**Tracked lawn sprayer with weather reporting**

**Who needs it and why**
- We look after parks and sports pitches, and build our own field equipment.
- Crews walk with knapsack sprayers and guess the weather. A small radio-controlled tracked sprayer should do the walking and report conditions on the spot.

**Work**
- Carries 6 litres of liquid, refilled on site without tools.
- Treats at least 18 m² a minute on grass up to 50 mm high, with 80 to 120 ml/m², even within 15% (standard deviation).
- Spray lines stand 6 bar.
- Reports temperature, humidity, wind speed, position and live pictures by radio; shows readings on the machine.
- Senses obstacles ahead and beside it.

**Ground and handling**
- Drives on banks up to 20° and turns on the spot on level turf.
- Mean ground pressure, full: 15 kPa at most.
- Stopped or without power on such a bank, it creeps no faster than 30 mm/s.
- Whatever sticks out will meet posts at working speed. It must survive and carry on unaided.
- Packed for the van: 900 x 500 x 700 mm at most, and 20 kg with an empty tank.

**Power**
- 12.8 V; 3 hours' work per charge, refills included, at a mean of 55 W.
- Takes in at least 25 Wh from daylight on a clear summer day.
- A latching emergency stop.

**Environment**
- Rain, sun and its own spray; not hosed down. Stands out in wind up to 15 m/s.

**Must fit**
- Our nozzle bodies, R1/8 taper thread.
- Our chargers' 5.5 x 2.1 mm plug.

**Volume, cost and making**
- 10 a year. Cost matters: a plain working machine, cheap to repair.
- We have a general workshop for metal, plastics, printing and wiring, with local suppliers for castings, mouldings, springs, heat treatment, coating and circuit boards.

---

**What turf and van ask for**

At the brief's limits the machine weighs 20 kg plus 6 kg of liquid, or 255 N. A 20° bank pulls back with 255 x sin 20° = 87 N, and soft turf adds about 36 N at a rolling resistance of 0.15. At about 14 m a minute, 18 m² needs a strip some 1.3 m wide, yet the packed width is 500 mm. These two demands shape the drive and the booms.

**Liquid in front, electrics behind**

The frame is 700 x 350 mm, in 20 mm slotted aluminium profile. A welded frame would save brackets, but would need a jig for ten machines a year and couldn't be rearranged. The tank stands low at the front, on a floor 54 mm above the ground. Pump, battery and controller lie on a tray in a rear bay, under a deck at 270 mm.

Floor and tray are 5 mm acrylic held in the rails' slots. At 3 g the full tank puts 190 N on the floor. Taken as a simple strip, M = 95 x 108 = 10.3 N·m over a net width of 131 mm gives 19 MPa, or up to 34 at the holes' edges, against about 65 MPa for acrylic.

**Four short tracks**

One long track a side would need only two motors. Turning on the spot rules that out. With a grip of 0.6 and road wheels on average 172 mm from the middle, the turf resists with 0.6 x 255 x 0.172 = 26 N·m. Over a gauge of 416 mm that is 63 N a side. Shared by two motors, and with rolling resistance, each gives about 41 N at the belt's 23 mm pitch radius: 0.95 N·m. A single motor would need 1.9 N·m, and a 37 mm gearmotor is rated at 1.2.

Climbing takes 123/4 x 0.023 = 0.71 N·m each. Turning on the bank takes about 1.4, within the 2.1 N·m peak. The belts are 34 mm wide with 167 mm between road wheels, so the mean pressure is 255/(4 x 34 x 167) = 11 kPa.

**Keeping the belt off the gearbox**

At peak the belt pulls with 2.1/0.023 = 91 N, 30 mm out from the gearbox's face. That would wear the gearbox's small output bearings. The sprocket therefore runs on two 6802 bearings on a hollow aluminium stub, and a loose hexagonal quill inside it carries only torque. Road wheels are turned acetal on 688 bearings. The rear axle slides in a slot to tension the belt.

**A 1.4 m spray line that packs into 450 mm**

A fixed bar fails the packed width. Booms folded upright would reach 202 + 575 = 777 mm, over the 700 limit. So each boom swings level, from a pivot at the rear to a place above the side rail. Spread, the spray line lies behind the tracks, which don't run through fresh liquid when driving forward.

Each boom is an 8 x 1 mm stainless tube. One pivot unit serves booms and solar panel alike: a servo under a milled block, with a spindle in two 688 bearings so that the servo carries no weight. It is rated at 1.5 N·m. On a 20° bank a boom of about 0.3 kg, centred 0.2 m out, needs 0.3 x 9.81 x 0.2 x sin 20° = 0.2 N·m.

**When a boom meets a post**

A rigid boom would load the servo at every touch. Here the arm turns on its spindle, and a torsion spring clasps one pin of the arm and one of the driven hub. Its rate is 185,000 x 2.5⁴/(64 x 19 x 9) = 660 N·mm per radian. Wound by 40° it holds the centre with 0.46 N·m, over twice what the bank asks, and the tip gives way at 0.46/0.575 = 0.8 N plus friction.

It folds back 75°, which brings the tip to about 235 mm from the centreline, just outside the belts. Beyond that the servo slips at 3/0.575 = 5 N, before the tube yields near 13 N.

**An even dose from low nozzles**

Six tips stand 280 mm apart. The inner four are 165 mm above the ground and the end ones 141, so 115 and 91 mm above 50 mm grass. A common 110° fan would be 330 mm wide there, with hardly any overlap. A 140° fan is 630 mm wide, and 500 at the ends.

At 100 rpm the belts run 14.4 m/min, which covers 24 m²/min in passes 6 x 280 = 1,680 mm apart. Six tips at 0.35 l/min give 2.1 l/min, or 87 ml/m². The pump gives 2.5 l/min, and its bypass holds 4 bar. Check valves stop drips, but their springs take about 0.7 bar, which cuts the dose to 87 x √(3.3/4) = 79 ml/m². The controller therefore has to hold the belts to 12 m/min while spraying. That still covers 12 x 1.68 = 20 m²/min, and brings the dose to 79 x 14.4/12 = 95 ml/m².

**Sun, wind and picture**

A level 5 W panel would take in about 5 W x 7 h x 0.85 = 30 Wh. Turned to the sun for 8 hours by two pivot units it takes 34 Wh. A 15 m/s gust puts about 7 N on it; 45 mm off the axis that is 0.3 N·m.

The camera pans and tilts on small geared steppers. A head of about 100 g, 10 mm off balance, needs 0.01 N·m, and the tilt motor is rated at 0.03. The wind cups stand on a 200 mm mast, clear of the deck.

The camera's printed shells have no seals, so a clear acrylic dome covers it, 100 mm across and 125 high. A laser-cut flange is glued round its foot and bolted to the deck on a foam gasket, and the camera's lead goes down through a grommet inside. The panel's corners sweep 184 mm round the tracker's post. With the camera 235 mm from the post the dome would clear them by 1 mm; at 264 mm it has 30. The climate sensor stands to the right of the dome, clear of its flange.

**Ten a year, from stock**

No piece justifies a mould. Rails are sawn. Plates and brackets are laser-cut from 5052, which bends at a 3 mm radius. Sprockets, stubs, hubs and lid are turned. Camera shells are printed in resin and painted; the black prints, which get hotter in the sun, are ASA. The tank is a bought 6-litre jar with a 120 mm neck, and its lid is turned to that thread. Motors, servos, pump, sensors, valves, the camera's dome and the frame's cast corner brackets are bought.

**Current, leads and hoses**

The battery holds 12.8 x 15 = 192 Wh. Track motors, pump and servos at their peaks draw 19.3 A, and the logic up to 1 A more, behind a 20 A fuse. The stop button cuts track motors, pump and servos, but leaves the logic and the camera's small motors on. With the supply off, relays short the motors as a brake.

Leads from the front tracks and sensors run in the rails' slots and rise through a lined opening in the tray. Deck leads pass sealing grommets and dip before they reach the covered controller. The tracker's leads hang in a bow. The suction hose has a quick coupling, and each boom hose reaches its valve from behind the spray.

**Building and servicing**

Slot nuts go in first. Each side frame is built with its tracks, then cross rails, floor and tray are closed in between the sides. Bay, mast, deck and booms follow, and the tank drops in last. A pull-out cap is the filler. Parting the coupling frees the lid and tank.

**Check against the brief**

- Packed size: met. It is 800 x 450 x 600 mm, of 900 x 500 x 700, with the panel turned fore and aft; turning cups sweep the length to about 830.
- Mass: met by estimate. The budget is 14 kg dry; the detailed pieces may bring it to 16, of 20 allowed. To be weighed.
- Liquid and refilling: met, 6 litres through a 25 mm filler. A fill lasts just over 3 minutes, about 63 m².
- Area and dose: met by calculation at 12 m/min, with 20 m²/min (18 needed) and 95 ml/m² (80 to 120). At full speed the dose just misses, at 79. Evenness is estimated at 10%, to be tested. Grass of 50 mm brushes the rails, which are 42 mm up.
- Spray lines at 6 bar: to be tested.
- Banks and turning: met by calculation. The centre of gravity would have to lie above 208/tan 20° = 570 mm to tip it sideways; tank and battery lie below 240.
- Ground pressure: met, 11 kPa of 15.
- Creep: estimated at 15 mm/s of 30, to be tested. There is no friction brake; more creep would call for one.
- Posts: to be tested. A released boom swings past its centre before it settles. Pushed 90° forward, it bends its spring wire to about 1,080 MPa, near the limit; more coils or an earlier stop are needed. The panel has no break-back and can reach 48 mm past the belts, so it must lie fore and aft on the move.
- Three hours: met by a new battery, 165 Wh of 192; below 86% it needs replacing. The fuse is overloaded at full peak, 20.3 A on 20, so the loads have to be staggered.
- Daylight: 34 Wh expected of 25 needed, less the controller's draw, to be tested. Two servos are a high price for some 4 Wh: a fixed panel has to be considered.
- Wind of 15 m/s: met by calculation for the panel's drives, 0.3 of 1.5 N·m. On a bank it takes the booms to about 0.4 of their spring's 0.46, so more preload is needed. Tipping has still to be worked out.
- Reports, displays and obstacle sensing: fitted, range to be tested.
- Rain: to be tested. Displays and light sensors are bare boards in the open; they need clear covers, not in the model yet. The camera has no seals of its own and is a weak spot too: it relies on its dome and the gasket under it. Glare and mist on the picture have to be tested, and the heat under the dome in full sun.
- Stop, nozzle thread and charging plug: met (latching, Rp1/8, 5.5 x 2.1 mm).
- Cost: not costed.

design.py (build123d, millimetres) builds the pieces and their assembly, and ends with product, the parts list, where each made piece names the folder of its shop programs. Its other words: bodies: what moves as one, the first standing still; joins: how the copies of a body hold; joints: a tree, each at 0 in the pose drawn; stops: copies that meet at the end of a range; couples: gears, screws, belts and cables; rolls: how it runs on the floor; springs: their two ends; cables: drawn only; order: each copy with the way it comes from, and how far; show: about six seconds of the product at work; along: threaded on before the wire is fixed; carries: the load of its use; yearly: how many are made in a year; spec: the ratings, loads, sizes and flows of such a product; drives: what moves each axis; tools: tool points with their payload. Part 1 of 4:

FILE: design.py
"""Tracked lawn sprayer with weather sensors. X runs from the front face to the rear, Z is up."""

import math
from collections import defaultdict, namedtuple

from build123d import *


# Profile 20 x 20, slot 6, core for M5
BAR, SLOT, LIP, SLOT_INSIDE, SLOT_DEPTH, SLOT_FLOOR, CORE, BAR_EDGE = 20, 6, 1.8, 11, 6.1, 5.6, 4.2, 1.5
HALF = BAR / 2
END_THREAD, HEAD_POCKET = 14, 9  # end screws and their counterbores
CLEAR = {2.5: 2.9, 3: 3.4, 4: 4.5, 5: 5.5}
TAP_DRILL = {2.5: 2.05, 3: 2.5, 4: 3.3, 5: 4.2}
PLATE, BEND_R, STRAP, STRAP_R = 3, 3, 1.5, 1.5
EDGE_BREAK, END_BREAK = 0.4, 0.2  # turned edges that a hand meets, and the brushed ends of the rails that lie open
CORNER_LEG, CORNER_WIDE, CORNER_HOLE = 20, 17, 12

# Frame
LENGTH, WIDTH = 700, 350
LOW_Z, MID_Z, TOP_Z = 52, 122, 257
FRONT_X, BAY_X, REAR_X = HALF, 335, LENGTH - HALF
STATIONS = (FRONT_X, BAY_X, REAR_X)
SIDE_Y = WIDTH / 2 - HALF
BAY_Y = SIDE_Y - BAR
CROSS_L, BAY_RAIL_L = 2 * SIDE_Y - BAR, 2 * BAY_Y - BAR
SHORT_POST_L, BAY_POST_L = MID_Z - LOW_Z - BAR, TOP_Z - MID_Z - BAR
TOP_RAIL_L = REAR_X - BAY_X + BAR
MAST_Y, MAST_L, MAST_PLATE = -105, 200, 64
MAST_TIES = (75, 115, 160)
RAIL_TIES = (150, 195)  # keep the front leads in the upper rails' slots

# Acrylic sheets
SHELF, SHELF_IN_SLOT = 5, 5  # floor and tray lie in the slots
SLOT_STRIP_L, SLOT_STRIP_T, DECK_WASHER_D, DECK_WASHER_T = 280, 1.5, 15, 2  # foam in the slots, rubber under the deck's screws
DRAIN_D, DRAIN_CIRCLE = 58, 140  # under the tank
FLOOR_Z, TRAY_Z, DECK_Z = LOW_Z - SLOT / 2 + SHELF, MID_Z - SLOT / 2 + SHELF, TOP_Z + HALF + PLATE
DECK_SCREWS = [(x, s * BAY_Y) for x in (365, 515, 665) for s in (-1, 1)]
MAST_NOTCH = 64
CABLE_SLOT, CABLE_SLOT_SIZE, CABLE_SLOT_R, HOSE_HOLE, HOSE_HOLE_D = (484, 72), (22, 56), 8, (488, 122), 18
DECK_GROMMETS = {"gps": (452, 120), "climate": (394, 60), "camera": (425, -99), "panel": (660, 89)}
GROMMET_HOLE, GROMMET_WALL, GROMMET_LIP, GROMMET_SLEEVE, POST_HOLE = 16, 2.2, 1, 3, 24
DECK_LEAD_D, PANEL_LEAD_D, PANEL_LEAD_PITCH = 3.5, 2.5, 3.5  # each fills its bore in the grommet

# Tracks
SPROCKET_X, SPROCKET_Z, WHEEL_BACK = (40, 385), 97, (70, 237)
BELT_W, BELT_T, CORDS, TREAD, TREAD_W = 34, 4.5, 2, 1.5, 8
BELT_Y = 450 / 2 - BELT_W
LUGS, LUG_ROOT, LUG_TIP, LUG_H, LUG_W = 55, 5.5, 3, 4.5, 8
WHEEL_D, GROOVE_W, GROOVE_D, DISH_D, DISH, WHEEL_BORE = 44, 10, 33, 32, 8, 13
WHEEL_Z = WHEEL_D / 2 + BELT_T + TREAD
SPROCKET_D, TEETH, GAP_W, GAP_R = 42, 12, 6.2, 18.3
SHAFT_D, SHAFT_FLAT, SHAFT_FLAT_Z = 6, 2.5, (7, 22)  # the gearbox's D shaft, from the gearbox's face
STUB_D, STUB_SHOULDER_D, STUB_BORE, STUB_FLANGE_D, STUB_FLANGE_T = 15, 17, 12.1, 48, 4  # the hollow stub takes the belt's pull
HUB_RACE_D, HUB_RACE_Z, HUB_BORE = 24, 12, 21  # two 6802 bearings in each sprocket
QUILL, QUILL_L, QUILL_PLAY, QUILL_FLOAT, QUILL_SEAT = 10, 32, 0.1, 0.5, 5  # a floating hexagon brings the gearbox's torque to the drum
SNAP_GROOVE_D, SNAP_GROOVE_W, SNAP_T, SNAP_EDGE = 14.3, 1.1, 1, 1.2  # DIN 471 rings for 15
SPIGOT_D, SPIGOT_L, DRUM_DISH_D, DRUM_DISH, DRUM_CIRCLE = HUB_RACE_D - 0.1, 2, 36, 5, 29
SPROCKET_L = (BELT_W + GROOVE_W) / 2
TRACK_PLATE_T, TRACK_PLATE_X, TRACK_PLATE_Z, TRACK_PLATE_SCREWS, TENSION = 4, (52, 268), (19, LOW_Z + HALF), (70, 154, 237), 10
TRACK_PLATE_LEG = 42
AXLE_FOOT_D, AXLE_FOOT_L, AXLE_THREAD, END_PLAY = 15, 9, 8.5, 0.2
AXLE_GROOVE_D, CLIP_T, CLIP_GROOVE_W = 6, 0.7, 0.8  # DIN 6799 clips
AXLE_SHOULDER = BELT_Y - WIDTH / 2 - TRACK_PLATE_T
AXLE_GROOVE_Z = AXLE_SHOULDER + BELT_W - DISH + END_PLAY
AXLE_L = AXLE_GROOVE_Z + 3
GEARBOX_D, GEARBOX_OFFSET, GEARBOX_CIRCLE, GEARBOX_BOSS = 37, 7, 31, 12  # 37 mm spur gearbox
GEARBOX_HOLES = [(GEARBOX_CIRCLE / 2 * math.cos(math.radians(a)) - GEARBOX_OFFSET, GEARBOX_CIRCLE / 2 * math.sin(math.radians(a))) for a in (60, 120, 240, 300)]
MOTOR_L, MOTOR_OUT, MOTOR_BRACKET_W, MOTOR_FOOT_HOLE = 98, 13, 40, 11
MOTOR_HEIGHT = SPROCKET_Z - GEARBOX_OFFSET - LOW_Z - HALF
STUB_OUT = BELT_Y - SIDE_Y - MOTOR_OUT - PLATE

# Ball bearings 688 and 625: 16 outside, 5 wide
RACE_D, RACE_W, JOURNAL_D, SHOULDER_D = 16, 5, 8, 10.4
FIT, RING_PRESS, METAL_PRESS, PLASTIC_PRESS, LEAD_IN = 0.02, 0.006, 0.01, 0.08, 0.4
SPACER_D, SPACER_BORE = 15.9, 13

# Pivot unit of booms and tracker: standard servo, holes 48 x 10, spline 25T
SERVO_BODY, SERVO_W, SERVO_R, SERVO_ABOVE, SERVO_BELOW, SERVO_EAR = (-10, 30), 20, 3, 10, 30, 2.5
SERVO_HOLES, SERVO_THREAD = [(x, y) for x in (-14, 34) for y in (-5, 5)], 7
SPLINE_D, SPLINE_ROOT, SPLINE_TEETH, SPLINE_Z = 5.9, 5.4, 25, (12, 15.5)
BLOCK_X, BLOCK_W, BLOCK_H, BLOCK_BORE, BLOCK_SCREWS, POCKET_PLAY, POCKET_H = (-20, 40), 30, 34, 13, (14, 34), 0.5, 11
BLOCK_SCREW_Z, SEAT_Z = BLOCK_H - HALF, BLOCK_H - 3 * RACE_W
BLOCK_STEP_X, BLOCK_STEP_Z, BLOCK_SINK = -11, 14, 5
COLLAR, ARM, ARM_BACK, FLAT = 1, 16, 10, 0.7
ARM_Z = BLOCK_H + COLLAR
SPINDLE_TOP, FLAT_Z = ARM_Z + ARM, ARM_Z + 3

# Booms
SPAN, BOOM_Z, TIP_X, NOZZLES = 1400, 202, 140, 6
NOZZLE_PITCH = SPAN / (NOZZLES - 1)
PIVOT_X = LENGTH + BLOCK_W / 2
BOOM_REACH = PIVOT_X - TIP_X
PIVOT_Y = SPAN / 2 - BOOM_REACH
BOOM_OFFSET = SIDE_Y - PIVOT_Y
PIVOT_Z = BOOM_Z - ARM_Z - ARM / 2
BOOM_RAIL_Z = PIVOT_Z + BLOCK_SCREW_Z
TUBE_D, TUBE_WALL, TUBE_R, TUBE_DROP, TUBE_TAIL, PORT_D = 8, 1, 20, 8, ARM / 2, 3
TEE_X, FEED_X = (k * NOZZLE_PITCH - BOOM_REACH for k in (1, 2))
PIPE_D, PIPE_PITCH, PIPE_DRILL, PIPE_DEPTH, PIPE_STUD = 9.728, 0.907, 8.8, 7, 5.5  # Rp1/8 ports; nozzle bodies and valves are R1/8, set with pipe sealant
TEE, TEE_DROP, SOCKET_D, SOCKET_L, SOCKET_SEAT, SOLDER_BORE = 14, 15, 14, 17, 6, 8.1
TUBE_PLUG_D, TUBE_PLUG_L, TUBE_PLUG_HEAD = 5.8, 14, 1.5
NOZZLE_HEX, NOZZLE_BODY_L, CAP_THREAD, CAP_L = 14, 14, 12, 6
TIP_FLANGE_D, TIP_FLANGE_T, TIP_D, TIP_L, TIP_GASKET, TIP_GASKET_SQUEEZED = 10.5, 1.5, 8, 7, 1, 0.8
VALVE_STEM, VALVE_L, VALVE_DROP, VALVE_PUSH_IN = 18, 35, 24, 17
BOOM_SWING = 90

# Break-back: the arm turns on its spindle in a plain bush. The crossed legs of a torsion spring clasp a pin of the arm and a pin of the hub with 0.45 N m,
# so the boom gives way to either side and swings out against the spring when it returns
BREAK_BACK, DOWEL_D, DOWEL_PRESS, STOP_PIN_L, HUB_PIN_L, SPRING_PIN_L, SPRING_PIN_X = 75, 5, 0.02, 16, 40, 60, 26
WIRE_D, COIL_R, COIL_PITCH, COILS, KNEE_R, LEG_L, PRELOAD = 2.5, 9.5, 3, 9, 4, 18, 40
DOG_PIN_R = COIL_R + KNEE_R
STOP_ANGLE = BREAK_BACK + math.degrees(math.asin((ARM + DOWEL_D) / 2 / DOG_PIN_R))
BOOM_ARM_TAIL = 6.5  # passes inside the stop pin
DOG_D, DOG_T, DOG_SEAT, DOG_WEB, DOG_BORE, DOG_GROOVE_Z = 35, 8, 7, 3, 6.5, 39
DOG_Z = ARM_Z + ARM + END_PLAY
ARM_BUSH_D, ARM_BUSH_PLAY = 10, 0.04  # plain bush 8 x 10 x 16 in a reamed H7 seat

# Solar tracker
TRACKER_X, TRACKER_Y, PANEL_YAW, PANEL_SLOPE = 618, 89, 10, 62
TRACKER_RAIL_X = TRACKER_X - BLOCK_W / 2 - HALF
POST_L, POST_FOOT_D, POST_FOOT_L, POST_STEM_D, POST_TOP_D, POST_TOP_L, POST_SEAT = 73, 22, 24, 14, 32, 10, 21
POST_TIE_Z, POST_SET_Z = POST_L - 7, 12
POST_SCREW = (BLOCK_SCREWS[1] - BLOCK_SCREWS[0]) / 2
TILT_AHEAD = sum(BLOCK_SCREWS) / 2
PANEL_ARM_W, PANEL_ARM_L, PANEL_ARM_SCREW = 30, 32, 10
PANEL_ARM_ASIDE = ARM_Z + ARM / 2 - BLOCK_SCREW_Z
PANEL_W, PANEL_H, PANEL_T = 300, 150, 3
PANEL_SCREWS = [(x, y) for x in (-140, 140) for y in (-65, 65)]
CARRIER_RIM, CARRIER_SPINE, CARRIER_WAIST = 14, 70, 44
LIGHT_W, LIGHT_H, LIGHT_SCREW, LIGHT_CELL, CELL_D, MODULE_T = 66, 11, 14, 27, 5, 1.6
SHADE_FOOT, SHADE_H, SHADE_WALL, SHADE_GAP = 2, 14, 1.6, 0.3
LIGHT_Y = (PANEL_H + LIGHT_H) / 2 + 0.5

# Camera, heights above the deck
CAMERA_X, CAMERA_Y, CAMERA_PAN = 412, -76, 9
DOME_D, DOME_H, DOME_WALL, DOME_FLANGE_D, DOME_CIRCLE = 100, 125, 3, 128, 114  # its round top is centred on the ball
BASE_OUTLINE = [(41, 0), (42, 9), (39.8, 24), (35.8, 37), (31, 48)]
WALL, BASE_ROOF, BASE_SCREW_Y = 2.5, (30, 32.7), 32
BALL_R, BALL_Z, HEAD_HALF, SEAM, FOOT_R, FOOT_TOP = 39, 77, 22, 0.5, 27.5, 49
FACE_D, FACE_BACK, HEAD_FRONT, HEAD_WINDOW, LENS_D = 38, 31, 28, 35, 14
MODULE, PINION_TEETH, WHEEL_TEETH, GEAR_Z, BACKLASH, MESH_PLAY = 1, 15, 33, (24.3, 29.7), 0.12, 0.15
PINION_X = -MODULE * (PINION_TEETH + WHEEL_TEETH) / 2 - MESH_PLAY
PAN_JOURNAL, PAN_BORE, PAN_SCREWS, RUN = 24, 10, [(x, y) for x in (-6, 6) for y in (-6, 6)], 0.3
YOKE_Z = BASE_ROOF[1] + 0.1
STEPPER_OFFSET, STEPPER_EARS, STEPPER_D, STEPPER_L, STEPPER_EAR_T = 8, 17.5, 28, 19, 0.8  # 28BYJ-48
STEPPER_Z, HEAD_WALL, HEAD_LID_T, TRUNNION_D, NUT_POCKET = STEPPER_L + 0.3, 3.5, 2, 8, 1.5
HEAD_PILLARS, IMAGER_X, IMAGER_SCREW = [(-14, -20), (21, 15)], -16, 10
LEAD_SLOT_Y = (-5, 0.5)
HOME_R, HOME_Y, HOME_Z = 13, -5.5, 20.2
LUG_R, LUG_T, LUG_Z, PILOT_PLAY, PILOT_H, DRIVER_AT = 24, 1.6, 2.5, 0.2, 1.5, (21, 10)  # pan stop, pan motor's pilots and its driver

# Wind sensor, heights above the mast plate
WIND_FLANGE_D, WIND_FLANGE_T, WIND_CIRCLE, WIND_BASE_D, WIND_BASE_H = 62, 4, 52, 42, 38
WIND_NECK_D, WIND_NECK_Z, WIND_H, WIND_LEAD_Z = 30, 50, 90, 9
WIND_ROOM_D, WIND_ROOM_H, WIND_PASSAGE = 34, 28, 12
WIND_SCREWS = [(WIND_CIRCLE / 2 * math.cos(math.radians(a)), WIND_CIRCLE / 2 * math.sin(math.radians(a))) for a in (45, 135, 225, 315)]
WIND_SHAFT_D, WIND_SHAFT_Z, WIND_SHIM_D, WIND_SHIM, CLIP_GROOVE_D = 5, (14, 106), 8, 2, 4
WIND_SEAT_Z, ROTOR_Z = WIND_H - 3 * RACE_W, WIND_H + WIND_SHIM
ROTOR_D, ROTOR_H, ROTOR_EDGE, SKIRT_D, SKIRT, ROTOR_SEAT, ROTOR_SET_Z = 38, 24, 4, 33, 6, 16, 5
ROTOR_BORE, WIND_ASIDE = WIND_SHAFT_D + FIT, -6
WIND_LOCK_Z = WIND_SEAT_Z + 1.5 * RACE_W  # a set screw on the spacer keeps the bearings in
CUP_D, CUP_WALL, CUP_R, CUP_Z, CUP_ANGLE, CUP_TURNS = 54, 2.5, 87, 11, -72, (0, 120, 240)
ROD_D, ROD_L, ROD_FROM, CUP_BOSS = 3.5, 60, 8, 8
SHUTTER_D, SHUTTER_Z, SHUTTER_WALL, SHUTTER_WINDOWS = 20, (6, 22), 1.2, 6
BARRIER_R, BARRIER_W, BARRIER_GAP, HOLDER_D, HOLDER_T = (3.6, 15.4), 6, 5, 36, 3

# Tank and lid, heights above the floor and above the rim
TANK_X, TANK_H, TANK_WALL, TANK_FOOT_D, TANK_D = 182, 183, 1.2, 220, 236
NECK_D, NECK_ROOT, NECK_PITCH, NECK_CREST, NECK_TURNS, NECK_BORE = 120, 117, 5.08, 1.3, 1.5, 108  # the jar's neck finish is 120-400: five threads an inch, 30 degree flanks
THREAD_PLAY, LID_CREST, LID_TURNS = 0.6, 1.5, 3  # the lid's groove is wider and deeper than the jar's thread
RELIEF_D = NECK_D + 1
THREAD_CHAMFER = (RELIEF_D - NECK_ROOT - THREAD_PLAY) / 2  # at both ends of the lid's thread, to below its root
LID_D, LID_SKIRT, LID_TOP, LID_EDGE, LID_TURN, LID_RELIEF = 127, 14, 4.5, 2, 46, 6
GASKET, GASKET_SQUEEZED, GASKET_BORE = 3, 2.1, 106  # soft closed-cell EPDM sponge
LID_FACE = GASKET_SQUEEZED + LID_TOP
LID_PORT, LID_PORT_D = 39, 16
PLUG_L, PLUG_SHANK_D, PLUG_NECK, PLUG_BARB, PLUG_HOLLOW = 8, LID_PORT_D - 0.1, LID_TOP + 0.2, 0.4, 12.5
VENT_D, VENT_T, VENT_HOLE, BUSH_D, BUSH_T, BUSH_BORE = 34, 6, 2, 32, 4, 10.5
FILLER_D, VENT_NECK_D, VENT_NECK, VENT_HOLLOW = 25, 28, 2, 16  # the vent cap pulls out for filling
O_RING, CORD, O_GROOVE_D, O_GROOVE_W = 21, 2, 21.6, 2.5
HANDLE_W, HANDLE_T, HANDLE_SPAN, HANDLE_H, HANDLE_RIB, HANDLE_R, HANDLE_FOOT, HANDLE_SCREW = 32, 3, 68, 39, 3, 3, 17, 44
RING_D, RING_BORE, RING_EAR = 242, 222, 50
GRIP_W, GRIP_T, GRIP_SQUEEZE, GRIP_ARC = 10, 10, 2.5, 16  # foam pads keep the jar from turning and rattling
RING_T = LOW_Z + HALF - FLOOR_Z
KEEPER_W, KEEPER_L = 44, 42
STRAINER_AT, STRAINER_H, STRAINER_PORT = (100, 27), 16, 27
SUCTION_D, PUSH_IN = 10, 12  # hose, and the depth of a push-in socket

# Rear bay
PUMP_X, PUMP_Y, PUMP_D, PUMP_AXIS, PUMP_PORT_Y, PUMP_PORT_X = 404, (-70, 135), 80, 52, 122, 52
PUMP_FOOT_W, LINER, LINER_SQUEEZED = 52, 2, 1.6  # the pump lies between foam and rubber
PUMP_BOW = PUMP_D / 2 + LINER_SQUEEZED
INLET_D, INLET_PITCH, INLET_L, COUPLING_L, INSERT_L = 13.157, 1.337, 9, 22, 18  # G1/4 quick coupling
PUMP_STRAPS, STRAP_W, STRAP_FOOT, STRAP_HOLE = (-30, 35, 100), 18, 15, 9
BATTERY_X, BATTERY_Y, BATTERY_SIZE, BATTERY_STRAPS = 562, -25, (181, 90, 77), (522, 612)
PAD, PAD_SQUEEZED, STRAP_PLAY = 5, 3.5, 0.5  # foam under the battery, and room beside it
BATTERY_TOP = PAD_SQUEEZED + BATTERY_SIZE[2]
CHARGER_AT, CONVERTER_AT, RADIO_AT, MODULE_EAR = (525, -122), (622, -122), (667, -20), 37
BOARD_AT, BOARD_SIZE, BOARD_T, STANDOFF, STANDOFF_HOLE = (590, 95), (160, 100), 1.6, 12, 3.6
BOARD_HOLES = [(x, y) for x in (-75, 0, 75) for y in (-45, 45)]
COVER_X, COVER_Y, COVER_H, COVER_WALL, COVER_DOOR_Y, COVER_DOOR_H = 85.5, (-59, 54.5), 58, 1.6, (-46, 24), 47
COVER_SCREWS = [(-84.5, -55), (84.5, -55), (-88, 45)]
PLUGS = {  # the controller's sockets
    **{f"motor {k + 1}": (-73, y) for k, y in enumerate((-30, -10, 10, 30))},
    "pump": (-62, -44), "servo feed": (-49, -44), "battery": (11, -43), "stop": (25, -45), "radio": (38, -45), "servo supply": (56, -44),
    **{f"servo {k + 1}": (75, y) for k, y in enumerate((-33, -21, -9, 3))},
    "light": (75, 17.5), "wind": (75, 33),
    **{f"obstacle {k + 1}": (x, 45) for k, x in enumerate((-48, -36, -24, -12))},
    "displays": (14, 45), "climate": (28, 45), "gps": (42, 45), "camera": (58, 45),
}
TRAY_HOLES = (
    [(PUMP_X + s * (PUMP_BOW + STRAP + STRAP_HOLE), y, CLEAR[4]) for y in PUMP_STRAPS for s in (-1, 1)]
    + [(x, BATTERY_Y + s * (BATTERY_SIZE[1] / 2 + STRAP_PLAY + STRAP + STRAP_HOLE), CLEAR[4]) for x in BATTERY_STRAPS for s in (-1, 1)]
    + [(x + s * MODULE_EAR, y, CLEAR[4]) for x, y in (CHARGER_AT, CONVERTER_AT) for s in (-1, 1)]
    + [(BOARD_AT[0] + x, BOARD_AT[1] + y, STANDOFF_HOLE) for x, y in BOARD_HOLES + COVER_SCREWS]
)
TRAY_DRAINS = [((sum(BATTERY_STRAPS) / 2, BATTERY_Y), (62, 72)), *(((PUMP_X, (a + b) / 2), (48, 37)) for a, b in zip(PUMP_STRAPS, PUMP_STRAPS[1:]))]
GPS_AT, CLIMATE_AT = (388, 128), (394, 50)
HOOD_SIZE, LOUVRE, LOUVRE_Z, LOUVRE_WALL, HOOD_ROOF, CLIMATE_Z = (29, 39), 4, (4, 9, 14), 1.8, 1.5, 16  # keeps sun and rain off the climate sensor
REAR_PANEL_W, REAR_PANEL_Z, REAR_PANEL_SCREW, CONTROLS_Z = 160, (BOOM_RAIL_Z - HALF, TOP_Z + HALF), 60, 222
STOP_HOLE, ROCKER_Y, ROCKER_HOLE, FUSE_Y, FUSE_HOLE, JACK_Y, JACK_HOLE = 22.3, -42, (30, 22.2), 38, 12.3, 62, 8.3
HOSE_TEE_DROP, HOSE_TEE_PITCH, HOSE_TEE_IN, HOSE_TEE_OUT, FUSE_L = 24, 16, 22, 30, 36

# Displays: 1602 character modules, 80 x 36, holes 75 x 31
DISPLAY_Y, DISPLAY_SLOPE, DISPLAY_SPACER = (-86, 0, 86), 53, 3
DISPLAY_WINDOW_W, DISPLAY_SILL = 68, 11  # open to the top, for the pin row and the I2C board behind it
DISPLAY_HOLES = [(x, y) for x in (-37.5, 37.5) for y in (-15.5, 15.5)]
STRIP_W, STRIP_AHEAD, STRIP_SLANT, DISPLAY_UP, STRIP_SCREW, STRIP_FLANGE_W, STRIP_NOTCH = 258, 25, 46, 26, 70, 210, 18

# Obstacle sensors: E18-D80NK, M18 x 1
SENSOR_Y, SIDE_SENSOR_X, SENSOR_UP, SENSOR_OUT, SENSOR_BRACKET_W, SENSOR_HOLE = 142, 308, 30, 13, 28, 18.4
SENSOR_NOSE, SENSOR_L, SENSOR_NUT = 18, 45, 7

X, Y, Z = Vector(1, 0, 0), Vector(0, 1, 0), Vector(0, 0, 1)
ON_BASE, HANGING = (Align.CENTER, Align.CENTER, Align.MIN), (Align.CENTER, Align.CENTER, Align.MAX)


# ---------------------------------------------------------------- modelling helpers

def on(origin, z=Z, x=None):
    return Location(Plane(origin=origin, z_dir=z, x_dir=x) if x is not None else Plane(origin=origin, z_dir=z))


def polar(r, angle):
    return r * math.cos(math.radians(angle)), r * math.sin(math.radians(angle))


def half_section(*points):
    """The (radius, z) outline of a round piece."""
    with BuildSketch(Plane.XZ) as section:
        Polygon(*points, align=None)
    return section.sketch


def pin(at, along, d, length, mode=Mode.ADD):
    with Locations(on(at, along)):
        Cylinder(d / 2, length, align=ON_BASE, mode=mode)


def bore(at, along, d, depth):
    pin(at, along, d, depth, Mode.SUBTRACT)


def brick(x, y, z, mode=Mode.ADD):
    with Locations((sum(x) / 2, sum(y) / 2, sum(z) / 2)):
        Box(x[1] - x[0], y[1] - y[0], z[1] - z[0], mode=mode)


# A drilled hole: d to depth, with a thread of size tap to tap_depth, or reamed, or with a flat floor; through if it comes out on the far side.
Drilling = namedtuple("Drilling", "at along d depth tap tap_depth pitch reamed flat through", defaults=(0, 0, 0, False, False, False))


def tapped(at, along, size, depth, run_out=2.5):
    return Drilling(at, along, TAP_DRILL[size], depth + run_out, size, depth, through=not run_out)


def drill(holes):
    for hole in holes:
        bore(hole.at, hole.along, hole.d, hole.depth)
        if hole.tap:
            bore(hole.at, hole.along, hole.tap, hole.tap_depth)
        if hole.reamed:
            with Locations(on(hole.at, hole.along)):
                Cone(hole.d / 2 + LEAD_IN, hole.d / 2, LEAD_IN, align=ON_BASE, mode=Mode.SUBTRACT)


def bent_section(plane, points, thickness, radius):
    """A strip bent along a centre line through points."""
    with BuildSketch(plane) as section:
        with BuildLine():
            FilletPolyline(*points, radius=radius + thickness / 2)
            offset(amount=thickness / 2, side=Side.BOTH)
        make_face()
        for end, before in ((points[0], points[1]), (points[-1], points[-2])):
            with Locations(Location(end, math.degrees(math.atan2(end[1] - before[1], end[0] - before[0])))):
                Rectangle(thickness, 2 * thickness, align=(Align.MIN, Align.CENTER), mode=Mode.SUBTRACT)
    return section.sketch


def hexagon(across, z=0):
    with BuildSketch(Plane.XY.offset(z)) as shape:
        RegularPolygon(across / 2, 6, major_radius=False)
    return shape.sketch


# ---------------------------------------------------------------- frame

def profile_section():
    slope = (SLOT_INSIDE - SLOT_FLOOR) / 2
    side = [(SLOT / 2, HALF), (SLOT / 2, HALF - LIP), (SLOT_INSIDE / 2, HALF - LIP), (SLOT_INSIDE / 2, HALF - SLOT_DEPTH + slope), (SLOT_FLOOR / 2, HALF - SLOT_DEPTH)]
    with BuildSketch() as section:
        RectangleRounded(BAR, BAR, BAR_EDGE)
        with PolarLocations(0, 4):
            Polygon(*[(-y, z) for y, z in side], *side[::-1], align=None, mode=Mode.SUBTRACT)
        Circle(CORE / 2, mode=Mode.SUBTRACT)
    return section.sketch


def screw_seat(x, side=Z):
    """A hole for an M5 cap screw whose head sinks to the floor of the slot."""
    mouth = X * x + side * HALF
    return [Drilling(mouth, -side, HEAD_POCKET, SLOT_DEPTH, flat=True), Drilling(mouth, -side, CLEAR[5], BAR, through=True)]


def end_thread(x):
    return [tapped((x, 0, 0), -X if x else X, 5, END_THREAD)]


PROFILES = {  # length and holes
    "Long rail": (LENGTH, [hole for x in STATIONS for hole in screw_seat(x)]),
    "Cross rail": (CROSS_L, []),
    "Short post": (SHORT_POST_L, end_thread(0) + end_thread(SHORT_POST_L)),
    "Front bay post": (BAY_POST_L, end_thread(BAY_POST_L)),
    "Rear bay post": (BAY_POST_L, end_thread(BAY_POST_L) + screw_seat(BOOM_RAIL_Z - MID_Z - HALF)),
    "Top rail": (TOP_RAIL_L, screw_seat(HALF) + screw_seat(TOP_RAIL_L - HALF) + screw_seat(TRACKER_RAIL_X - BAY_X + HALF, Y) + screw_seat(TRACKER_RAIL_X - BAY_X + HALF, -Y)[:1]),
    "Bay rail": (BAY_RAIL_L, []),
    "Mast rail": (BAY_RAIL_L, screw_seat(BAY_RAIL_L / 2 + MAST_Y, -Z)),
    "Tie rail": (BAY_RAIL_L, end_thread(0) + end_thread(BAY_RAIL_L)),
    "Mast": (MAST_L, end_thread(0) + end_thread(MAST_L)),
}


def profile(name, open_ends=False):
    length, holes = PROFILES[name]
    with BuildPart() as rail:
        extrude(Plane.YZ * profile_section(), length, dir=X)
        if open_ends:
            chamfer(rail.faces().filter_by(Axis.X).edges(), END_BREAK)
        drill(holes)
    return rail.part


def make_long_rail():
    return profile("Long rail", open_ends=True)


def make_cross_rail():
    return profile("Cross rail")


def make_short_post():
    return profile("Short post")


def make_front_bay_post():
    return profile("Front bay post")


def make_rear_bay_post():
    return profile("Rear bay post")


def make_top_rail():
    return profile("Top rail", open_ends=True)


def make_bay_rail():
    return profile("Bay rail")


def make_mast_rail():
    return profile("Mast rail")


def make_tie_rail():
    return profile("Tie rail")


def make_mast():
    return profile("Mast")


def shelf_outline(front, rear):
    with BuildSketch() as outline:
        with Locations(((front + rear) / 2, 0)):
            RectangleRounded(rear - front - BAR + 2 * SHELF_IN_SLOT, CROSS_L + 2 * SHELF_IN_SLOT, 3)
    return outline.sketch


def make_floor():
    with BuildPart() as floor:
        with BuildSketch():
            add(shelf_outline(FRONT_X, BAY_X))
            with Locations((TANK_X, 0)):
                Circle(DRAIN_D / 2, mode=Mode.SUBTRACT)
                with PolarLocations(DRAIN_CIRCLE / 2, 6):
                    Circle(DRAIN_D / 2, mode=Mode.SUBTRACT)
        extrude(amount=SHELF)
    return floor.part


def make_tray():
    with BuildPart() as tray:
        with BuildSketch():
            add(shelf_outline(BAY_X, REAR_X))
            for x, y, d in [*TRAY_HOLES, (*HOSE_HOLE, HOSE_HOLE_D)]:
                with Locations((x, y)):
                    Circle(d / 2, mode=Mode.SUBTRACT)
            for at, size in [(CABLE_SLOT, CABLE_SLOT_SIZE), *TRAY_DRAINS]:
                with Locations(at):
                    RectangleRounded(*size, CABLE_SLOT_R, mode=Mode.SUBTRACT)
        extrude(amount=SHELF)
    return tray.part


def make_slot_strip():
    with BuildPart() as strip:
        Box(SLOT_STRIP_L, SHELF_IN_SLOT, SLOT_STRIP_T, align=ON_BASE)
    return strip.part


def make_deck():
    with BuildPart() as deck:
        with BuildSketch():
            with Locations((BAY_X + HALF, 0)):
                RectangleRounded(LENGTH - BAY_X - HALF, 2 * BAY_Y + BAR, 3, align=(Align.MIN, Align.CENTER))
            with Locations((LENGTH, MAST_Y)):
                RectangleRounded(2 * BAR + 4, MAST_NOTCH, 2, mode=Mode.SUBTRACT)
            with Locations(*DECK_SCREWS):
                Circle(3.3, mode=Mode.SUBTRACT)  # wide, so that the sheet can grow in the sun
            with Locations(*DECK_GROMMETS.values()):
                Circle(GROMMET_HOLE / 2, mode=Mode.SUBTRACT)
            with Locations((TRACKER_X, TRACKER_Y)):
                Circle(POST_HOLE / 2, mode=Mode.SUBTRACT)
            with Locations((CAMERA_X, CAMERA_Y)), Locations(*DOME_SCREWS):
                Circle(CLEAR[4] / 2, mode=Mode.SUBTRACT)
            with Locations(*[(CAMERA_X, CAMERA_Y + s * BASE_SCREW_Y) for s in (-1, 1)]):
                Circle(CLEAR[3] / 2, mode=Mode.SUBTRACT)
        extrude(amount=PLATE)
    return deck.part


# ---------------------------------------------------------------- tracks

def make_motor_bracket():
    upright = MOTOR_OUT + PLATE / 2
    with BuildPart() as bracket:
        extrude(bent_section(Plane.YZ, [(-HALF, PLATE / 2), (upright, PLATE / 2), (upright, MOTOR_HEIGHT)], PLATE, BEND_R), MOTOR_BRACKET_W / 2, both=True)
        pin((0, MOTOR_OUT, MOTOR_HEIGHT), Y, MOTOR_BRACKET_W, PLATE)
        shaft = MOTOR_HEIGHT + GEARBOX_OFFSET
        bore((0, MOTOR_OUT, shaft), Y, GEARBOX_BOSS + 0.3, PLATE)
        for up, across in GEARBOX_HOLES:
            bore((across, MOTOR_OUT, shaft + up), Y, CLEAR[3], PLATE)
        for s in (-1, 1):
            bore((s * MOTOR_FOOT_HOLE, 0, 0), Z, CLEAR[5], PLATE)
    return bracket.part


def make_track_plate():
    """Hangs on the lower rail and carries both axles; the slot tensions the belt. X counts from the sprocket."""
    (front, rear), (low, top) = TRACK_PLATE_X, TRACK_PLATE_Z
    with BuildPart() as plate:
        with BuildSketch():
            with Locations(((front + rear) / 2, (low + top) / 2)):
                RectangleRounded(rear - front, top - low, 3)
            with Locations(((front + rear) / 2, low)):
                RectangleRounded(rear - front - 2 * TRACK_PLATE_LEG, 2 * (LOW_Z - HALF - low), 10, mode=Mode.SUBTRACT)
            with Locations(*[(x, LOW_Z) for x in TRACK_PLATE_SCREWS], (WHEEL_BACK[0], WHEEL_Z)):
                Circle(CLEAR[5] / 2, mode=Mode.SUBTRACT)
            with Locations((WHEEL_BACK[1], WHEEL_Z)):
                SlotCenterToCenter(TENSION, CLEAR[5], mode=Mode.SUBTRACT)
        extrude(amount=TRACK_PLATE_T)
    return plate.part


def snap_groove(z):
    add(plain_ring(SNAP_GROOVE_D, STUB_D + 1, SNAP_GROOVE_W).moved(Pos(0, 0, z)), mode=Mode.SUBTRACT)


STUB_GROOVE_Z = STUB_OUT + HUB_RACE_Z + RACE_W + END_PLAY
STUB_HOLES = [Drilling((*at, STUB_FLANGE_T), -Z, CLEAR[3], STUB_FLANGE_T, through=True) for at in GEARBOX_HOLES]


def make_sprocket_stub():
    journal, end = (STUB_D - FIT) / 2, STUB_GROOVE_Z + SNAP_GROOVE_W + SNAP_EDGE
    with BuildPart() as stub:
        revolve(half_section(
            (STUB_BORE / 2, LEAD_IN), (STUB_BORE / 2 + LEAD_IN, 0), (STUB_FLANGE_D / 2, 0), (STUB_FLANGE_D / 2, STUB_FLANGE_T), (STUB_SHOULDER_D / 2, STUB_FLANGE_T), (STUB_SHOULDER_D / 2, STUB_OUT),
            (journal, STUB_OUT), (journal, end - LEAD_IN), (journal - LEAD_IN, end), (STUB_BORE / 2, end)), Axis.Z)
        snap_groove(STUB_GROOVE_Z)
        drill(STUB_HOLES)
    return stub.part


DRUM_SCREWS = [polar(DRUM_CIRCLE / 2, 180 / TEETH + 90 * k) for k in range(4)]  # each in the root of a tooth
SPROCKET_THREADS = [tapped((*at, SPROCKET_L), -Z, 2.5, 6.5) for at in DRUM_SCREWS]


def make_sprocket():
    seat = (HUB_RACE_D - METAL_PRESS) / 2
    with BuildPart() as sprocket:
        revolve(half_section(
            (seat + LEAD_IN, 0), (SPROCKET_D / 2 - 1, 0), (SPROCKET_D / 2, 1), (SPROCKET_D / 2, SPROCKET_L), (seat + LEAD_IN, SPROCKET_L), (seat, SPROCKET_L - LEAD_IN), (seat, HUB_RACE_Z),
            (HUB_BORE / 2, HUB_RACE_Z), (HUB_BORE / 2, RACE_W), (seat, RACE_W), (seat, LEAD_IN)), Axis.Z)
        with BuildSketch(Plane.XY.offset(SPROCKET_L)):
            with PolarLocations(GAP_R + GAP_W / 2, TEETH):
                SlotCenterToCenter(GAP_W, GAP_W)
        extrude(amount=-GROOVE_W, mode=Mode.SUBTRACT)
        drill(SPROCKET_THREADS)
    return sprocket.part


DRUM_L, SOCKET_MOUTH = BELT_W - SPROCKET_L, 11.8
DRUM_HOLES = [Drilling((*at, 0), Z, CLEAR[2.5], DRUM_L - DRUM_DISH, through=True) for at in DRUM_SCREWS]


def make_sprocket_drum():
    with BuildPart() as drum:
        revolve(half_section(
            (0, SOCKET_MOUTH / 2 - SPIGOT_L - 1), (1, SOCKET_MOUTH / 2 - SPIGOT_L - 1), (SOCKET_MOUTH / 2, -SPIGOT_L), (SPIGOT_D / 2 - LEAD_IN, -SPIGOT_L), (SPIGOT_D / 2, LEAD_IN - SPIGOT_L), (SPIGOT_D / 2, 0),
            (SPROCKET_D / 2, 0), (SPROCKET_D / 2, DRUM_L - 1), (SPROCKET_D / 2 - 1, DRUM_L), (DRUM_DISH_D / 2 + EDGE_BREAK, DRUM_L), (DRUM_DISH_D / 2, DRUM_L - EDGE_BREAK),
            (DRUM_DISH_D / 2, DRUM_L - DRUM_DISH), (0, DRUM_L - DRUM_DISH)), Axis.Z)
        extrude(hexagon(QUILL + QUILL_PLAY, -SPIGOT_L), SPIGOT_L + QUILL_SEAT, mode=Mode.SUBTRACT)
        drill(DRUM_HOLES)
    return drum.part


def quill_bore():
    with BuildSketch() as section:
        Circle((SHAFT_D + QUILL_PLAY) / 2)
        with Locations((SHAFT_FLAT + QUILL_PLAY / 2, 0)):
            Rectangle(SHAFT_D, SHAFT_D, align=(Align.MIN, Align.CENTER), mode=Mode.SUBTRACT)
    return section.sketch


def make_quill():
    with BuildPart() as quill:
        extrude(hexagon(QUILL), QUILL_L)
        extrude(quill_bore(), QUILL_L, mode=Mode.SUBTRACT)
    return quill.part


def make_road_wheel():
    seat, dish, groove = (RACE_D - PLASTIC_PRESS) / 2, BELT_W - DISH, (BELT_W - GROOVE_W) / 2
    with BuildPart() as wheel:
        revolve(half_section(
            (seat + 0.4, 0), (WHEEL_D / 2 - 1, 0), (WHEEL_D / 2, 1), (WHEEL_D / 2, groove), (GROOVE_D / 2, groove), (GROOVE_D / 2, BELT_W - groove), (WHEEL_D / 2, BELT_W - groove),
            (WHEEL_D / 2, BELT_W - 1), (WHEEL_D / 2 - 1, BELT_W), (DISH_D / 2, BELT_W), (DISH_D / 2, dish), (seat + 0.4, dish), (seat, dish - 0.4), (seat, dish - RACE_W),
            (WHEEL_BORE / 2, dish - RACE_W), (WHEEL_BORE / 2, RACE_W), (seat, RACE_W), (seat, 0.4)), Axis.Z)
    return wheel.part


def make_stub_axle():
    journal = (JOURNAL_D - FIT) / 2
    with BuildPart() as axle:
        revolve(half_section(
            (0, 0), (AXLE_FOOT_D / 2, 0), (AXLE_FOOT_D / 2, AXLE_FOOT_L - 1), (AXLE_FOOT_D / 2 - 1, AXLE_FOOT_L), (SHOULDER_D / 2, AXLE_FOOT_L), (SHOULDER_D / 2, AXLE_SHOULDER),
            (journal, AXLE_SHOULDER), (journal, AXLE_L - 0.4), (journal - 0.4, AXLE_L), (0, AXLE_L)), Axis.Z)
        add(plain_ring(AXLE_GROOVE_D, RACE_D, CLIP_GROOVE_W).moved(Pos(0, 0, AXLE_GROOVE_Z)), mode=Mode.SUBTRACT)
        drill([tapped((0, 0, 0), Z, 5, AXLE_THREAD, 1.5)])
    return axle.part


BELT_WHEELS = [(Vector(0, SPROCKET_Z), SPROCKET_D / 2), *((Vector(x, WHEEL_Z), WHEEL_D / 2) for x in WHEEL_BACK)]


def belt_normals():
    """The angle of the outward normal of each straight run, from the sprocket round by the road wheels."""
    pairs = zip(BELT_WHEELS, BELT_WHEELS[1:] + BELT_WHEELS[:1])
    return [math.degrees(math.atan2((b - a).Y, (b - a).X) - math.acos((ra - rb) / (b - a).length)) for (a, ra), (b, rb) in pairs]


def belt_line(out):
    normals = belt_normals()
    with BuildLine() as line:
        for k, (centre, r) in enumerate(BELT_WHEELS):
            ahead, r_ahead = BELT_WHEELS[(k + 1) % 3]
            wrap = CenterArc(centre, r + out, normals[k - 1], (normals[k] - normals[k - 1]) % 360)
            Line(wrap @ 1, ahead + Vector(polar(r_ahead + out, normals[k])))
    return Wire(line.edges())


def make_track_belt():
    cords, centre, r = belt_line(CORDS), *BELT_WHEELS[0]
    start = cords.param_at_point(centre + Vector(polar(r + CORDS, belt_normals()[-1])))
    stations = []
    for k in range(LUGS):
        at, way = cords @ ((start + k / LUGS) % 1), cords % ((start + k / LUGS) % 1)
        stations.append(Location(at, math.degrees(math.atan2(way.Y, way.X))))
    with BuildPart() as belt:
        with BuildSketch():
            add(Face(belt_line(BELT_T)))
            with Locations(*stations):
                Polygon((-TREAD_W / 2, 0), (0.5 - TREAD_W / 2, CORDS - BELT_T - TREAD), (TREAD_W / 2 - 0.5, CORDS - BELT_T - TREAD), (TREAD_W / 2, 0), align=None)
            add(Face(belt_line(0)), mode=Mode.SUBTRACT)
        extrude(amount=BELT_W / 2, both=True)
        with BuildSketch():
            with Locations(*stations):
                Polygon((LUG_ROOT / 2, 1), (LUG_TIP / 2, CORDS + LUG_H), (-LUG_TIP / 2, CORDS + LUG_H), (-LUG_ROOT / 2, 1), align=None)
        extrude(amount=LUG_W / 2, both=True)
    return belt.part


def make_track_motor():
    with BuildPart() as motor:
        for d, top, length in ((GEARBOX_D, 0, 27), (35.8, -27, 57), (34, -84, MOTOR_L - 84)):
            pin((-GEARBOX_OFFSET, 0, top), -Z, d, length)
        pin((0, 0, 0), Z, GEARBOX_BOSS, 6)
        bore((0, 0, 6), -Z, SHAFT_D + 0.04, 14.1)
        for x, y in GEARBOX_HOLES:
            bore((x, y, 0), -Z, 3, 7)
    return motor.part


def make_track_motor_shaft():
    with BuildPart() as shaft:
        pin((0, 0, -8), Z, SHAFT_D - FIT, SHAFT_FLAT_Z[1] + 8)
        brick((SHAFT_FLAT, 4), (-3, 3), SHAFT_FLAT_Z, Mode.SUBTRACT)
        chamfer(shaft.edges().group_by(Axis.Z)[-1], 0.4)
    return shaft.part


# ---------------------------------------------------------------- pivot unit

BLOCK_HOLES = [tapped((x, y, 0), Z, 3, SERVO_THREAD) for x, y in SERVO_HOLES] + [Drilling((x, -BLOCK_W / 2, BLOCK_SCREW_Z), Y, CLEAR[5], BLOCK_W, through=True) for x in BLOCK_SCREWS]
BLOCK_HOLES += [Drilling((x, s * BLOCK_W / 2, BLOCK_SCREW_Z), Y * -s, HEAD_POCKET, BLOCK_SINK, flat=True) for x in BLOCK_SCREWS for s in (-1, 1)]
POCKET_SIZE = (SERVO_BODY[1] - SERVO_BODY[0] + 2 * POCKET_PLAY, SERVO_W + 2 * POCKET_PLAY, SERVO_R + POCKET_PLAY)


def make_pivot_block():
    with BuildPart() as block:
        brick(BLOCK_X, (-BLOCK_W / 2, BLOCK_W / 2), (0, BLOCK_H))
        brick((BLOCK_X[0], BLOCK_STEP_X), (-BLOCK_W, BLOCK_W), (BLOCK_STEP_Z, BLOCK_H), Mode.SUBTRACT)
        with BuildSketch():
            with Locations((sum(SERVO_BODY) / 2, 0)):
                RectangleRounded(*POCKET_SIZE)
        extrude(amount=POCKET_H, mode=Mode.SUBTRACT)
        seat = (RACE_D - METAL_PRESS) / 2
        revolve(half_section((0, 0), (BLOCK_BORE / 2, 0), (BLOCK_BORE / 2, SEAT_Z), (seat, SEAT_Z), (seat, BLOCK_H - 0.4), (seat + 0.4, BLOCK_H), (0, BLOCK_H)), Axis.Z, mode=Mode.SUBTRACT)
        drill(BLOCK_HOLES)
    return block.part


def spline_points(play=0):
    return [polar(((SPLINE_ROOT if k % 2 else SPLINE_D) + play) / 2, 180 * k / SPLINE_TEETH) for k in range(2 * SPLINE_TEETH)]


def pivot_spindle(flat_z, top):
    seat, journal = (JOURNAL_D + RING_PRESS) / 2, (JOURNAL_D - FIT) / 2
    with BuildPart() as spindle:
        revolve(half_section(
            (CLEAR[3] / 2, SPLINE_Z[0]), (seat - 0.4, SPLINE_Z[0]), (seat, SPLINE_Z[0] + 0.4), (seat, BLOCK_H), (SHOULDER_D / 2, BLOCK_H), (SHOULDER_D / 2, ARM_Z),
            (journal, ARM_Z), (journal, top - 0.4), (journal - 0.4, top), (CLEAR[3] / 2, top)), Axis.Z)
        with BuildSketch(Plane.XY.offset(SPLINE_Z[0])):
            Polygon(*spline_points(), align=None)
        extrude(amount=SPLINE_Z[1] - SPLINE_Z[0], mode=Mode.SUBTRACT)
        brick((-JOURNAL_D, FLAT - JOURNAL_D / 2), (-4, 4), (flat_z, top), Mode.SUBTRACT)
    return spindle.part


def make_spindle():
    return pivot_spindle(FLAT_Z, SPINDLE_TOP)


def make_boom_spindle():
    return pivot_spindle(DOG_Z, DOG_Z + DOG_SEAT)


def make_bearing_spacer():
    with BuildPart() as spacer:
        Cylinder(SPACER_D / 2, RACE_W, align=ON_BASE)
        Hole(SPACER_BORE / 2)
    return spacer.part


def make_servo():
    with BuildPart() as servo:
        for length, z, height in ((SERVO_BODY[1] - SERVO_BODY[0], -SERVO_BELOW, SERVO_BELOW + SERVO_ABOVE), (54, -SERVO_EAR, SERVO_EAR)):
            with BuildSketch(Plane.XY.offset(z)):
                with Locations((sum(SERVO_BODY) / 2, 0)):
                    RectangleRounded(length, SERVO_W, SERVO_R if height > SERVO_EAR else 1)
            extrude(amount=height)
        pin((0, 0, SERVO_ABOVE), Z, 12, 1.5)
        bore((0, 0, 3.9), Z, SPLINE_D + 0.04, 8)
        for x, y in SERVO_HOLES:
            bore((x, y, 0), -Z, 4, SERVO_EAR)
    return servo.part


def make_servo_output():
    with BuildPart() as output:
        pin((0, 0, 4), Z, SPLINE_D, 7.6)
        with BuildSketch(Plane.XY.offset(11.6)):
            Polygon(*spline_points(-0.04), align=None)
        extrude(amount=SPLINE_Z[1] - 11.6)
        bore((0, 0, SPLINE_Z[1]), -Z, 3, 7)
    return output.part


# ---------------------------------------------------------------- booms

SPINDLE_BORE = Drilling((0, 0, 0), Z, JOURNAL_D, ARM, reamed=True, through=True)
BOOM_ARM_END = BOOM_OFFSET + ARM_BACK
BOOM_ARM_HOLES = [
    Drilling((0, 0, 0), Z, ARM_BUSH_D, ARM, reamed=True, through=True),
    Drilling((SPRING_PIN_X, 0, ARM), -Z, DOWEL_D - DOWEL_PRESS, ARM, reamed=True, through=True),
    Drilling((BOOM_OFFSET, -ARM / 2, ARM / 2), Y, SOLDER_BORE, ARM, through=True),
    tapped((BOOM_ARM_END, 0, ARM / 2), -X, 4, ARM_BACK - 2.5, 2),
]


def make_boom_arm():
    with BuildPart() as arm:
        brick((-BOOM_ARM_TAIL, BOOM_ARM_END), (-ARM / 2, ARM / 2), (0, ARM))
        drill(BOOM_ARM_HOLES)
    return arm.part


def make_arm_bush():
    """As supplied: its bore closes by the interference when it is pressed in. Its lower end carries the boom on the spindle's collar."""
    with BuildPart() as bush:
        Cylinder((ARM_BUSH_D + PLASTIC_PRESS) / 2, ARM, align=ON_BASE)
        chamfer(bush.edges().sort_by(Axis.Z)[-1], LEAD_IN)
        Hole((JOURNAL_D + ARM_BUSH_PLAY + PLASTIC_PRESS) / 2)
    return bush.part


HUB_PIN_AT, STOP_PIN_AT = ({s: polar(DOG_PIN_R, -s * angle) for s in (-1, 1)} for angle in (90, 90 + STOP_ANGLE))  # for the left and the right boom
DOG_HOLES = [
    *(Drilling((*at, DOG_T), -Z, DOWEL_D - DOWEL_PRESS, DOG_T, reamed=True, through=True) for at in HUB_PIN_AT.values()),
    *(Drilling((*at, 0), Z, DOWEL_D - DOWEL_PRESS, DOG_T, reamed=True, through=True) for at in STOP_PIN_AT.values()),
    Drilling((-DOG_D / 2, 0, DOG_T / 2), X, CLEAR[4], 5),
    tapped((-DOG_D / 2, 0, DOG_T / 2), X, 4, DOG_D / 2 - 2.5, 2),
]

def make_boom_hub():
    """Fixed on the spindle; its upper pin centres the spring, its lower pin ends the break-back, its neck guides the coil."""
    rim, neck, top = DOG_D / 2, STUB_D / 2, DOG_GROOVE_Z + SNAP_GROOVE_W + SNAP_EDGE
    with BuildPart() as hub:
        revolve(half_section(
            (JOURNAL_D / 2, LEAD_IN), (JOURNAL_D / 2 + LEAD_IN, 0), (rim - EDGE_BREAK, 0), (rim, EDGE_BREAK), (rim, DOG_T - EDGE_BREAK), (rim - EDGE_BREAK, DOG_T),
            (neck, DOG_T), (neck, top - LEAD_IN), (neck - LEAD_IN, top), (DOG_BORE / 2, top),
            (DOG_BORE / 2, DOG_SEAT + DOG_WEB), (CLEAR[3] / 2, DOG_SEAT + DOG_WEB), (CLEAR[3] / 2, DOG_SEAT), (JOURNAL_D / 2, DOG_SEAT)), Axis.Z)
        snap_groove(DOG_GROOVE_Z)
        drill(DOG_HOLES)
    return hub.part


# The angles from the arm at which the coil starts and ends; a knee at each end turns the wire out along the arm, beside the two pins
COIL_START = math.degrees(math.asin((KNEE_R - (WIRE_D + DOWEL_D) / 2) / DOG_PIN_R))
COIL_END, COIL_Z, KNEE_ANGLE = 360 * COILS - COIL_START, COIL_PITCH / 2, 90 - COIL_START


def spring_path(hand):
    """From the lower leg's tip, with z = 0 on the hub's flange; hand is 1 for a right-hand coil. Both knees run into the coil's lead without a kink."""
    inward, ahead = polar(KNEE_R, KNEE_ANGLE)
    with BuildLine():
        coil = Helix(COIL_PITCH, COIL_PITCH * (COIL_END - COIL_START) / 360, COIL_R, (0, 0, COIL_Z), lefthand=hand < 0)
        low, high = (end + way * ahead + Vector(end.X, end.Y) / COIL_R * (KNEE_R - inward) for end, way in ((coil @ 0, -(coil % 0)), (coil @ 1, coil % 1)))
        lower_knee = TangentArc(coil @ 0, low, tangent=-(coil % 0))
        upper_knee = TangentArc(coil @ 1, high, tangent=coil % 1)
        lower_leg = Line(low + (lower_knee % 1) * LEG_L, low)
        upper_leg = Line(high, high + (upper_knee % 1) * LEG_L)
    return Wire([lower_leg, lower_knee, coil, upper_knee, upper_leg])


def boom_spring(hand):
    path = spring_path(hand)
    with BuildPart() as spring:
        with BuildSketch(Plane(path @ 0, z_dir=path % 0)):
            Circle(WIRE_D / 2)
        sweep(path=path, is_frenet=True)
    return spring.part


def make_left_boom_spring():
    return boom_spring(1)


def make_right_boom_spring():
    return boom_spring(-1)


def make_boom_tube():
    with BuildPart() as tube:
        with BuildLine(Plane.XZ) as path:
            FilletPolyline((TUBE_TAIL, 0), (-BOOM_REACH, 0), (-BOOM_REACH, -TUBE_R - TUBE_DROP), radius=TUBE_R)
        with BuildSketch(Plane.YZ.offset(TUBE_TAIL)):
            Circle(TUBE_D / 2)
            Circle(TUBE_D / 2 - TUBE_WALL, mode=Mode.SUBTRACT)
        sweep(path=path.line)
        for x in (TEE_X, FEED_X):
            bore((x, 0, 0), -Z, PORT_D, TUBE_D)
        bore((FEED_X, -TUBE_D, 0), Y, PORT_D, 2 * TUBE_D)
    return tube.part


def make_tube_plug():
    """Shuts the tube's root, and backs its wall under the arm's set screw."""
    with BuildPart() as plug:
        revolve(half_section(
            (0, -TUBE_PLUG_L), (TUBE_PLUG_D / 2 - LEAD_IN, -TUBE_PLUG_L), (TUBE_PLUG_D / 2, LEAD_IN - TUBE_PLUG_L), (TUBE_PLUG_D / 2, 0), (TUBE_D / 2 - 0.2, 0), (TUBE_D / 2 - 0.2, TUBE_PLUG_HEAD), (0, TUBE_PLUG_HEAD)), Axis.Z)
    return plug.part


def pipe_port(along):
    mouth = -along * TEE_DROP
    return [Drilling(mouth, along, 4, TEE_DROP - 2), Drilling(mouth, along, PIPE_DRILL, PIPE_DEPTH + 1.5, PIPE_D, PIPE_DEPTH, PIPE_PITCH)]


TEE_HOLES = [Drilling((-TEE / 2, 0, 0), X, SOLDER_BORE, TEE, through=True), *pipe_port(Z)]
FEED_TEE_HOLES = TEE_HOLES + pipe_port(-Y)


def make_nozzle_tee():
    with BuildPart() as tee:
        brick((-TEE / 2, TEE / 2), (-TEE / 2, TEE / 2), (-TEE_DROP, TEE / 2))
        drill(TEE_HOLES)
    return tee.part


def make_feed_tee():
    """The inner nozzle's tee, with a second port for the valve."""
    with BuildPart() as tee:
        brick((-TEE / 2, TEE / 2), (-TEE / 2, TEE_DROP), (-TEE_DROP, TEE / 2))
        drill(FEED_TEE_HOLES)
    return tee.part


def make_nozzle_socket():
    with BuildPart() as socket:
        Cylinder(SOCKET_D / 2, SOCKET_L, align=ON_BASE)
        chamfer(socket.edges().filter_by(GeomType.CIRCLE), 0.5)
        bore((0, 0, SOCKET_L), -Z, SOLDER_BORE, SOCKET_SEAT)
        bore((0, 0, 0), Z, TUBE_D - 2 * TUBE_WALL, SOCKET_L)
        drill([Drilling((0, 0, 0), Z, PIPE_DRILL, PIPE_DEPTH + 2, PIPE_D, PIPE_DEPTH)])
    return socket.part


def make_nozzle_body():
    with BuildPart() as body:
        pin((0, 0, 0), Z, PIPE_D, PIPE_STUD)
        extrude(hexagon(NOZZLE_HEX), CAP_L - NOZZLE_BODY_L)
        pin((0, 0, -NOZZLE_BODY_L), Z, CAP_THREAD, CAP_L)
        bore((0, 0, PIPE_STUD), -Z, 4, PIPE_STUD + NOZZLE_BODY_L)  # holds the check valve's ball and spring
    return body.part


def make_nozzle():
    """The tip is turned until its fan lies along the boom; the cap then clamps its flange on the gasket."""
    with BuildPart() as nozzle:
        pin((0, 0, 0), -Z, TIP_FLANGE_D, TIP_FLANGE_T)
        pin((0, 0, 0), -Z, TIP_D, TIP_L)
        bore((0, 0, 0), -Z, 4, TIP_L - 3)
        bore((0, 0, 0), -Z, 0.7, TIP_L)
        brick((-5, 5), (-0.5, 0.5), (-TIP_L, 2 - TIP_L), Mode.SUBTRACT)
    return nozzle.part


CAP_DEPTH = TIP_FLANGE_T + TIP_GASKET_SQUEEZED + CAP_L - 1


def make_nozzle_cap():
    with BuildPart() as cap:
        extrude(hexagon(NOZZLE_HEX + 1, -1.5), CAP_DEPTH + 1.5)
        bore((0, 0, 0), Z, CAP_THREAD, CAP_DEPTH)
        bore((0, 0, 0), -Z, TIP_D + 0.2, 1.5)
    return cap.part


def make_valve():
    """Its body swivels on the threaded stud, so that the lever stands on top."""
    with BuildPart() as valve:
        pin((0, 0, 0), -X, PIPE_D, PIPE_STUD)
        extrude(Plane.YZ * hexagon(14), 5, dir=X)
        pin((5, 0, 0), X, 19, VALVE_L - 11)
        pin((5, 0, 0), X, 14, VALVE_L - 5)
        pin((VALVE_STEM, 0, -10), Z, 20, 23)
        pin((VALVE_L, 0, -VALVE_DROP), Z, 16, VALVE_DROP + 8)
        bore((-PIPE_STUD, 0, 0), X, 5, PIPE_STUD + VALVE_L)
        bore((VALVE_L, 0, 3), -Z, 5.5, VALVE_DROP + 3)
        bore((VALVE_L, 0, -VALVE_DROP), Z, TUBE_D, VALVE_PUSH_IN)
        bore((VALVE_STEM, 0, -7), Z, 12.04, 20)
        bore((VALVE_STEM, 0, 5.9), Z, 15.1, 2.2)
    return valve.part


def make_valve_lever():
    with BuildPart() as lever:
        pin((0, 0, -7), Z, 12, 21)
        pin((0, 0, 6), Z, 15, 2)  # the stem's retaining collar
        with BuildSketch(Plane.XY.offset(13.2)):
            with Locations((6, 0)):
                SlotOverall(40, 13)
        extrude(amount=7)
        fillet(lever.edges().group_by(Axis.Z)[-1], 2)
        bore((-7, 0, 0), X, 5, 14)
    return lever.part


# ---------------------------------------------------------------- solar tracker

POST_HOLES = [tapped((-POST_FOOT_D / 2, 0, POST_SET_Z), X, 4, POST_FOOT_D / 2 - 2.5, 2)] + [tapped((s * POST_SCREW, 0, POST_L), -Z, 5, POST_TOP_L, 0) for s in (-1, 1)]


def make_tracker_post():
    with BuildPart() as post:
        revolve(half_section(
            (JOURNAL_D / 2, LEAD_IN), (JOURNAL_D / 2 + LEAD_IN, 0), (POST_FOOT_D / 2 - 0.5, 0), (POST_FOOT_D / 2, 0.5), (POST_FOOT_D / 2, POST_FOOT_L), (POST_STEM_D / 2, POST_FOOT_L), (POST_STEM_D / 2, POST_L - POST_TOP_L),
            (POST_TOP_D / 2, POST_L - POST_TOP_L), (POST_TOP_D / 2, POST_L), (0, POST_L), (0, POST_SEAT + 2.3), (JOURNAL_D / 2, POST_SEAT)), Axis.Z)
        drill(POST_HOLES)
    return post.part


def make_post_seal():
    """A V-ring: it grips the post and its lip wipes the deck"""
    r = POST_FOOT_D / 2 - 0.2
    with BuildPart() as seal:
        revolve(half_section((r, 2.6), (r + 3.8, -0.1), (r + 4.4, 0.4), (r + 1.8, 2.6), (r + 4.2, 3.2), (r + 2.7, 6), (r, 6)), Axis.Z)
    return seal.part
